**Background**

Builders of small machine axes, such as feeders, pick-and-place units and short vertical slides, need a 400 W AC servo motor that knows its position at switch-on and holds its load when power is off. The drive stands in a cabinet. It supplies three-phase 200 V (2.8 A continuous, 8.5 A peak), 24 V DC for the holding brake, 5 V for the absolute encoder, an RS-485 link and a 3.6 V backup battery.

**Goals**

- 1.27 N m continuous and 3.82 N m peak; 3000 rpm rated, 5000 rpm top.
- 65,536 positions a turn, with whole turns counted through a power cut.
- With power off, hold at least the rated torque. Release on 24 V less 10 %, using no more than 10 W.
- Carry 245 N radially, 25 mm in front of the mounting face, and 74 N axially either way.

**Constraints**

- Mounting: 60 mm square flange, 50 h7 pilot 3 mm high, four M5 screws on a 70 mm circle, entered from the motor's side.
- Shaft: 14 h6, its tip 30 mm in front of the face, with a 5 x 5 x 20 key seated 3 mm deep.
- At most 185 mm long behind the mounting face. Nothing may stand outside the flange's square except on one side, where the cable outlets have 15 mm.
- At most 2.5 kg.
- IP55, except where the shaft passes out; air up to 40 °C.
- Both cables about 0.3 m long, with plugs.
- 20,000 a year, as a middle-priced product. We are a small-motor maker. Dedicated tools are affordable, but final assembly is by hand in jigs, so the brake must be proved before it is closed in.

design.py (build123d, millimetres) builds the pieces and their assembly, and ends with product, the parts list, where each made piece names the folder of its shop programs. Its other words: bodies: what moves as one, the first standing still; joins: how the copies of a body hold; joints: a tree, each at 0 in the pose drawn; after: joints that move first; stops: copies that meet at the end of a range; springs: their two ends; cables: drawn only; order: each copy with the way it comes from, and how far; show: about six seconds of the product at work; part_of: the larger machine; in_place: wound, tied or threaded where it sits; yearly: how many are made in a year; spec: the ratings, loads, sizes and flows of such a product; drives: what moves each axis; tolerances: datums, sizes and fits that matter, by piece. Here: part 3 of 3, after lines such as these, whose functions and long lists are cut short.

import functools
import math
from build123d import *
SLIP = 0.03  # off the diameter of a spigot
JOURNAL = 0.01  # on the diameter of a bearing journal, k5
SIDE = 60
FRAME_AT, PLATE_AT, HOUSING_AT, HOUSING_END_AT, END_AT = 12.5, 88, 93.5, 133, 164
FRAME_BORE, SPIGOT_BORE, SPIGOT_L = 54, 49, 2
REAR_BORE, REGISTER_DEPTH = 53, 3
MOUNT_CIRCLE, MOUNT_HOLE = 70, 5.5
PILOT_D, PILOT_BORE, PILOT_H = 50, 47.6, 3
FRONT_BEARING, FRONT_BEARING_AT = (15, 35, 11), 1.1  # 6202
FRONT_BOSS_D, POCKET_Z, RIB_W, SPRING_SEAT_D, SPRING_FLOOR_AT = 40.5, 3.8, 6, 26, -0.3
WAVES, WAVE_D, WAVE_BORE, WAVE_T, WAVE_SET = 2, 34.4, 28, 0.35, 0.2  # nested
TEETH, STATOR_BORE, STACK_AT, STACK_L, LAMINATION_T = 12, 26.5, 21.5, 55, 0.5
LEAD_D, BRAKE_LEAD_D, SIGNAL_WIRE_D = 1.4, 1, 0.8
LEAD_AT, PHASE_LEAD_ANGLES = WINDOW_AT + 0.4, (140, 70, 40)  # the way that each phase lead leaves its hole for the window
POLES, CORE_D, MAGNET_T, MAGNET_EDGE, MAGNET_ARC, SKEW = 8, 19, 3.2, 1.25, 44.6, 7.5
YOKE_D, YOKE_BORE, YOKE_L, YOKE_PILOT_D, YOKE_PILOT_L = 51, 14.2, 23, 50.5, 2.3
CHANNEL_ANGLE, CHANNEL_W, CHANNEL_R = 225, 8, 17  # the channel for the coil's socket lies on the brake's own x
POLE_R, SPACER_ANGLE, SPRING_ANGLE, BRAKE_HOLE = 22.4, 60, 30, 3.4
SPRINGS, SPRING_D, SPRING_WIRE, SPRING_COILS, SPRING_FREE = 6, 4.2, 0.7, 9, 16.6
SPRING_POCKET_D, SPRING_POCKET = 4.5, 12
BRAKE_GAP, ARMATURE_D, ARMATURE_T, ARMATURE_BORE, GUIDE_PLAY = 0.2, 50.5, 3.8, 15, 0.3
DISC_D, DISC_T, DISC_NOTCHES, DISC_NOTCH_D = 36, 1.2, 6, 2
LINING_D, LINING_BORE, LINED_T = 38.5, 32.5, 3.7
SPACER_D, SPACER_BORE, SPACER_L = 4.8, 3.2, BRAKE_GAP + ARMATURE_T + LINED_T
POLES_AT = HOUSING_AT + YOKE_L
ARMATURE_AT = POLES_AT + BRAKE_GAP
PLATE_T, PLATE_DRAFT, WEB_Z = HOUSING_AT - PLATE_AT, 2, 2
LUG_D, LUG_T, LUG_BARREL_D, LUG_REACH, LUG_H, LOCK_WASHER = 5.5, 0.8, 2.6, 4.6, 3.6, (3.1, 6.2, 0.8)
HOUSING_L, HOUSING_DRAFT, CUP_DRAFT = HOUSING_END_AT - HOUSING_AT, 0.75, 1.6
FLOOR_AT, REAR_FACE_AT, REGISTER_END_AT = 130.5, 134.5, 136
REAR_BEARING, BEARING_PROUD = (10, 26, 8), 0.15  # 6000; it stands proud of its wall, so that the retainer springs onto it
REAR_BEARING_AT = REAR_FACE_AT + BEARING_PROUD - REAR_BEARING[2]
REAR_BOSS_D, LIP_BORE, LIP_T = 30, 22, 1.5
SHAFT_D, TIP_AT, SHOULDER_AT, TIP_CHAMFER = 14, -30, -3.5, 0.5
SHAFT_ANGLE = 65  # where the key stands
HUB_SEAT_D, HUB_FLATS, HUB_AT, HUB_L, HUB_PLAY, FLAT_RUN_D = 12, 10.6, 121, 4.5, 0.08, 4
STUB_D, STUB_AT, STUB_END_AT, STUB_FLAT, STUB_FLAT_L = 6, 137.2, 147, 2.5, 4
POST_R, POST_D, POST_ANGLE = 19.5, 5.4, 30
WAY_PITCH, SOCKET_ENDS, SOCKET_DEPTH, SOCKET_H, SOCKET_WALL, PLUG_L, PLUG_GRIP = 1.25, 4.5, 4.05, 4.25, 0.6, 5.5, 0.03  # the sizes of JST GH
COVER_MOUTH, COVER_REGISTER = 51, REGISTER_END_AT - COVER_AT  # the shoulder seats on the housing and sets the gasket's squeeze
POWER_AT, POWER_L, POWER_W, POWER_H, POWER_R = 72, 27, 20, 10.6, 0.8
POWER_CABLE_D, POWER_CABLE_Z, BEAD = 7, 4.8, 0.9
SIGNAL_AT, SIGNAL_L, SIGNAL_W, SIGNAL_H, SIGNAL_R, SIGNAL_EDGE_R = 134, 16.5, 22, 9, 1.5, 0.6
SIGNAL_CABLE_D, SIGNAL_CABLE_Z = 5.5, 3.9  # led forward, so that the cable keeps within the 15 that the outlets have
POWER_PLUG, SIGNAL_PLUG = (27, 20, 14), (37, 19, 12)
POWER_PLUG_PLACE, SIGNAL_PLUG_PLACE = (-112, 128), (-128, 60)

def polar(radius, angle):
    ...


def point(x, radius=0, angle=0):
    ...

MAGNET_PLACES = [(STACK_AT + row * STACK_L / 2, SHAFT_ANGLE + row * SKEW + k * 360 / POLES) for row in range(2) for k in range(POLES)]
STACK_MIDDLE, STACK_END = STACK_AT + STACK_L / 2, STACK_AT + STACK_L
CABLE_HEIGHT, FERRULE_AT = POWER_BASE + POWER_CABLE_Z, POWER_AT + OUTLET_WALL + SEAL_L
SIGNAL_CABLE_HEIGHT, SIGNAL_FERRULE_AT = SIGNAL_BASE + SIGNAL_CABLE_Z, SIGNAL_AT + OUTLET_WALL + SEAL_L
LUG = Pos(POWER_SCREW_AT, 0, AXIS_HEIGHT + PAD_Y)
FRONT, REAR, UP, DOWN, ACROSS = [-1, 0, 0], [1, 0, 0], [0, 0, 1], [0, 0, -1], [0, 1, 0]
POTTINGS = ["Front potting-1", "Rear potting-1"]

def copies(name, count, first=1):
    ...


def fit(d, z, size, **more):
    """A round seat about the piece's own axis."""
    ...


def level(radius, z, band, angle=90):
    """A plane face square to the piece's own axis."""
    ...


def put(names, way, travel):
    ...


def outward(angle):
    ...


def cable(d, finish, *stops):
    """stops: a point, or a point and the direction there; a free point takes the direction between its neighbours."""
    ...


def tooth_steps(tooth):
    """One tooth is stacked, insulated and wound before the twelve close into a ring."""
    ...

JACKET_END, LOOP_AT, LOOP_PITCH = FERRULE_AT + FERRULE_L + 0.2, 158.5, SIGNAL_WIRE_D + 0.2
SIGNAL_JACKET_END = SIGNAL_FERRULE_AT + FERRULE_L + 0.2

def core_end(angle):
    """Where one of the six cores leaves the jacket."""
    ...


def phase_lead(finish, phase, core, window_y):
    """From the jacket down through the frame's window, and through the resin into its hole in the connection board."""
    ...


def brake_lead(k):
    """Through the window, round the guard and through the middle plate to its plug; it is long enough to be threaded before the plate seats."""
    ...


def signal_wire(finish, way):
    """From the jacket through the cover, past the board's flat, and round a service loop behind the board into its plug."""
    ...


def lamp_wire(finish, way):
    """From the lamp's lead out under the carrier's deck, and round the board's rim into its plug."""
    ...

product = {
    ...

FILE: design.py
    # Six springs of 28 N on two faces at a mean radius of 17.8 mm hold 1.9 N m at a friction of 0.32, and the rated torque down to 0.215
    "springs": [{"copy": f"Brake spring-{k + 1}", "from": ["stator", point(POLES_AT - SPRING_POCKET, POLE_R, angle)], "to": ["armature", point(ARMATURE_AT, POLE_R, angle)]}
                for k in range(SPRINGS) for angle in [CHANNEL_ANGLE + SPRING_ANGLE + k * 360 / SPRINGS]],
    # With the magnets at 100 C: 1.41 N m at the rated 2.8 A, 3.93 N m at the peak 8.5 A; 3000 rpm rated, 5000 at most, where the back EMF is 170 V when cold
    "drives": [{"joint": "shaft", "by": ["Stator coil-1", "Rotor magnet-1"], "rated": 1.27, "peak": 3.82, "speed": 30000, "brake": True}],
    # Rails, all from the servo drive, which stands in a cabinet, has the fuses and the overload trip, and cuts the phases on an emergency stop:
    #   200 V three-phase, 2.8 A rated, 8.5 A peak: power plug 1 to 3, 0.5 mm2 leads, connection board, four coils in series for each phase, star point
    #   earth: power plug 4, ring lug on the bare pad of the middle plate
    #   24 V DC 0.3 A from the brake relay, which has the surge suppressor: power plug 5 and 6, brake plug and socket, brake coil
    #   5 V DC 0.15 A: encoder plug 1 and 2, encoder board, and from its light control through the lamp plug to the LED
    #   3.6 V battery, 30 uA: encoder plug 3 and 4, turn counter and low-battery warning
    #   RS-485 data: encoder plug 5 and 6, the drive's encoder input
    # The cores run on inside the two jackets to the plugs, and the encoder cable's shield ends on its plug's shell
    "cables": [
        cable(POWER_CABLE_D, "black rubber", ((JACKET_END, 0, CABLE_HEIGHT), FRONT), ((POWER_AT, 0, CABLE_HEIGHT), FRONT), (57, -1, 69), (43, 2, 78), (32, 5, 89), (21, 6, 97),
              (9, 11, 104), (-6, 22, 107), (-28, 48, 98), (-50, 84, 62), (-76, 116, 20), ((*POWER_PLUG_PLACE, POWER_PLUG[2] / 2), FRONT)),
        cable(SIGNAL_CABLE_D, "black rubber", ((SIGNAL_JACKET_END, 0, SIGNAL_CABLE_HEIGHT), FRONT), ((SIGNAL_AT, 0, SIGNAL_CABLE_HEIGHT), FRONT),
              ((105, 12, SIGNAL_CABLE_HEIGHT), (-1, 1, 0)), ((76, 24, SIGNAL_CABLE_HEIGHT), FRONT), ((42, 24, SIGNAL_CABLE_HEIGHT), FRONT), ((8, 24, SIGNAL_CABLE_HEIGHT), FRONT),
              (-14, 27, 60), (-40, 36, 44), (-70, 47, 22), (-98, 56, 9),
              ((*SIGNAL_PLUG_PLACE, SIGNAL_PLUG[2] / 2), FRONT)),
        phase_lead("red plastic", "U", 150, -4.6),
        phase_lead("white plastic", "V", 330, 2.5),
        phase_lead("blue plastic", "W", 30, 4.5),
        cable(LEAD_D, "green plastic", core_end(90), ((LEAD_AT - 3.5, 0, CABLE_HEIGHT + 2.3), REAR), (tuple((LUG * Pos(-LUG_REACH, 0, LUG_H)).position), DOWN)),
        *[brake_lead(k) for k in range(2)],
        *[signal_wire(f"{colour} plastic", way) for way, colour in enumerate(("white", "blue", "grey", "orange", "black", "red"))],
        lamp_wire("red plastic", 0),
        lamp_wire("black plastic", 1),
    ],
    # Cables take no step. Each comes ready made, with its plugs, grommet and ferrule on it. The power cable's phase
    # leads are soldered to the connection board before the pour; the board plug is passed through the cover's slot and plugged in on its loop
    "order": [
        *[{"group": f"tooth {tooth + 1}", "steps": tooth_steps(tooth)} for tooth in range(TEETH)],
        {"group": "wound stator", "steps": [
            *[put(f"@tooth {tooth + 1}", REAR, 75) for tooth in range(TEETH)],
            put("Stator frame-1", REAR, 80),  # heated to 180 C
            put("Insulating band-1", REAR, 15),
            put("Connection board-1", REAR, 15),
            {"put": POTTINGS, "in_place": "poured"},
            put("Power grommet-1", UP, 12)]},
        {"group": "rotor", "steps": [
            {"put": ["Shaft-1"]},
            put("Balance ring-1", FRONT, 55),
            *[put(f"Rotor magnet-{k + 1}", outward(angle), 10) for k, (_, angle) in enumerate(MAGNET_PLACES)],  # each row butts all round; a jig sets the skew
            put("Balance ring-2", REAR, 75),
            {"put": ["Rotor wrap-1"], "in_place": "wound"},  # then the rotor is balanced in the planes of its two rings, to G2.5
            put(["Front bearing inner ring-1", "Front bearing outer ring-1"], FRONT, 50)]},
        {"group": "disc", "steps": [{"put": ["Friction disc-1"]}, put("Brake lining-1", REAR, 5)]},  # the lining is moulded on
        {"group": "magnet", "steps": [{"put": ["Brake coil-1"]}, put("Brake socket-1", outward(CHANNEL_ANGLE), 8), put("Brake yoke-1", FRONT, 25)]},
        {"group": "plate", "steps": [{"put": ["Middle plate-1"]}, put("Lead bush-1", FRONT, 10)]},
        {"group": "lamp carrier", "steps": [{"put": ["Encoder carrier-1"]}, put("Encoder LED-1", FRONT, 15), put("Fixed grating-1", REAR, 10)]},
        {"group": "board", "steps": [{"put": ["Encoder board-1"]}, put("Photodiode array-1", FRONT, 5), put(["Board socket-1", "Lamp socket-1"], REAR, 5)]},
        {"put": ["Front bracket-1"]},
        *[put(washer, REAR, 20) for washer in copies("Wave washer", WAVES)],
        put("@rotor", REAR, 50),
        put("Front retainer-1", REAR, 140),
        put(copies("Nose screw, thread lock", 3), FRONT, 35),
        put("@wound stator", REAR, 140),
        put("@plate", REAR, 70),
        put(copies("Body bolt", 4), REAR, 95),
        # The brake is built, plugged in and tried in the open
        put("@magnet", REAR, 60),
        {"put": ["Brake plug-1"], "path": [[-PLUG_L + 1, 0, 0], [0, *polar(15, CHANNEL_ANGLE)]]},
        put(copies("Brake spring", SPRINGS), REAR, 20),
        put("Brake armature-1", REAR, 35),
        put(copies("Brake spacer", 3), REAR, 10),
        put("Brake hub-1", REAR, 30),
        put("@disc", REAR, 30),
        put("Brake plate-1", REAR, 30),
        put(copies("Brake screw, thread lock", 3), REAR, 45),
        put("Brake housing-1", REAR, 60),
        put(copies("Housing bolt", 4), REAR, 50),
        put(["Rear bearing inner ring-1", "Rear bearing outer ring-1"], REAR, 25),  # with the brake lifted, so that the shaft finds its centre
        put("Circlip-1", REAR, 20),
        put("Bearing retainer-1", REAR, 20),
        put(copies("Retainer screw, thread lock", 3), REAR, 12),
        put("@lamp carrier", REAR, 20),
        put("Encoder hub-1", REAR, 20),
        put("Code disc-1", REAR, 5),
        put("Hub set screw, thread lock-1", outward(SHAFT_ANGLE), 20),  # with the disc resting on a 0.2 shim over the grating
        put("Turn magnet-1", REAR, 5),  # once the disc has been centred on its track, with the shaft turning in its bearings, and its glue cured
        put("@board", REAR, 10),
        put(copies("Board screw, thread lock", 3), REAR, 25),
        put("Lamp plug-1", ACROSS, 10),
        put("Board plug-1", UP, 10),
        put("Cover gasket-1", REAR, 30),
        put("Encoder cover-1", REAR, 35),
        put(copies("Sealing washer", 4), REAR, 8),
        put(copies("Cover screw, thread lock", 4), REAR, 35),
        put("Encoder grommet-1", UP, 10),
        put("Encoder cable ferrule-1", UP, 10),
        put("Encoder outlet-1", UP, 12),
        put("Earth lug-1", UP, 10),
        put("Earth lock washer-1", UP, 10),
        put("Earth screw-1", UP, 12),
        put("Power cable ferrule-1", UP, 12),
        {"put": ["Outlet sealant-1"], "in_place": "poured"},
        put("Power outlet-1", UP, 14),
        put(copies("Screw sleeve", 4), UP, 12),
        put(copies("Outlet screw, thread lock", 4), UP, 18),
        put(["Power plug-1", "Encoder plug-1"], UP, 20),
        put("Output key-1", outward(SHAFT_ANGLE), 10),
        put("Rating label-1", UP, 5),
    ],

    "show": [
        {"move": {"brake": BRAKE_GAP}, "seconds": 0.5},
        {"move": {"shaft": 90}, "seconds": 0.7},
        {"move": {"shaft": 180}, "seconds": 0.7},
        {"move": {"shaft": 900}, "seconds": 2, "steady": True},
        {"move": {"shaft": 0}, "seconds": 1.8},
        {"move": {"brake": 0}, "seconds": 0.5},
    ],
    # The registers keep rotor, stator and encoder on one axis; the lengths set the wave washers' room and the squeeze of the cover's gasket
    "tolerances": {
        "Front bracket": {"general": "ISO 2768-mK", "datums": [[0, SIDE / 2 - 2, 0], [0, PILOT_D / 2, -PILOT_H / 2]],
                          "features": [fit(PILOT_D, -PILOT_H / 2, "h7"), fit(FRONT_BEARING[1], FRAME_AT / 2, "H7", position=0.03, ra=0.8), fit(FRAME_BORE - SLIP, FRAME_AT + 1, "h7", position=0.03),
                                       level(WAVE_BORE / 2 + 1, SPRING_FLOOR_AT, 0.05), level(SIDE / 2 - 1, FRAME_AT, 0.05)]},
        "Stator frame": {"general": "ISO 2768-mK", "datums": [[SIDE / 2 - 1, 0, 0]], "features": [fit(FRAME_BORE, STACK_MIDDLE, "H6"), level(SIDE / 2 - 1, PLATE_AT - FRAME_AT, 0.05, 0)]},
        "Middle plate": {"general": "ISO 2768-mK", "datums": [[0, 1 - SIDE / 2, 0], [0, -(FRAME_BORE - SLIP) / 2, -1]],
                         "features": [fit(FRAME_BORE - SLIP, -1, "h7"), fit(FRAME_BORE - SLIP, PLATE_T + 1, "h7", position=0.03), fit(YOKE_PILOT_D, PLATE_T + 1, "H8"),
                                      level(SIDE / 2 - 1, PLATE_T, 0.03, 0)]},
        "Brake housing": {"general": "ISO 2768-mK", "datums": [[0, SIDE / 2 - 1, 0], [0, FRAME_BORE / 2, 1]],
                          "features": [fit(FRAME_BORE, 1, "H7"), fit(REAR_BEARING[1], HOUSING_L - 2, "H7", position=0.03, ra=0.8), fit(REAR_BORE - SLIP, HOUSING_L + 1, "h7"),
                                       fit(SPIGOT_BORE, HOUSING_L + 2, "H7", position=0.03), level(LIP_BORE / 2 + 1, REAR_BEARING_AT - HOUSING_AT, 0.03),
                                       level(POST_R, REAR_FACE_AT - HOUSING_AT, 0.03), level(SIDE / 2 - 1.5, HOUSING_L, 0.03), level(COVER_MOUTH / 2, REGISTER_END_AT - HOUSING_AT, 0.03)]},
        "Encoder cover": {"general": "ISO 2768-mK", "datums": [[SIDE / 2 - 1, 0, 0]], "features": [fit(REAR_BORE, 1, "H8"), level(REAR_BORE / 2 - 0.5, COVER_REGISTER, 0.03, 0)]},
        # The brake's gap is what the spacers leave beside the armature and the faced lining
        **{name: {"general": "ISO 2768-mK", "datums": [[radius, 0, low]], "features": [level(radius, high, band, 0)]} for name, radius, low, high, band in (
            ("Brake spacer", SPACER_D / 2 - 0.4, 0, SPACER_L, 0.02), ("Brake lining", LINING_D / 2 - 1.5, -LINED_T / 2, LINED_T / 2, 0.02), ("Brake armature", DISC_D / 2, 0, ARMATURE_T, 0.01))},
        "Shaft": {"general": "ISO 2768-fH", "datums": [[CORE_D / 2 - 1, 0, FRONT_BEARING_AT + FRONT_BEARING[2]], [(FRONT_BEARING[0] + JOURNAL) / 2, 0, FRAME_AT / 2]],
                  "features": [fit(SHAFT_D, SHOULDER_AT - 1, "h6", ra=0.8), fit(FRONT_BEARING[0] + JOURNAL, FRAME_AT / 2, "h5", ra=0.4), fit(REAR_BEARING[0] + JOURNAL, FLOOR_AT, "h5", ra=0.4),
                               fit(STUB_D - SLIP / 2, STUB_END_AT - 2, "h6"), level(HUB_SEAT_D / 2 - 0.4, REAR_BEARING_AT, 0.05, 0)]},
    },
    # IP55 holds but for the shaft's gap, and with a film of liquid sealant on the three metal seams, which has no piece
    "spec": {
        "grams": 2200, "volts": 200, "watts": 400, "ip": 55, "rpm": 3000,
        "mates": [["Front bracket-1", f"PCD {MOUNT_CIRCLE}"]],
        "loads": [{"on": "Shaft-1", "newtons": 245, "way": DOWN, "at": point(TIP_AT + 5)}, {"on": "Shaft-1", "newtons": 74, "way": REAR, "at": point(TIP_AT)},
                  {"joint": "shaft", "newton_metres": 3.82}],
    },
}
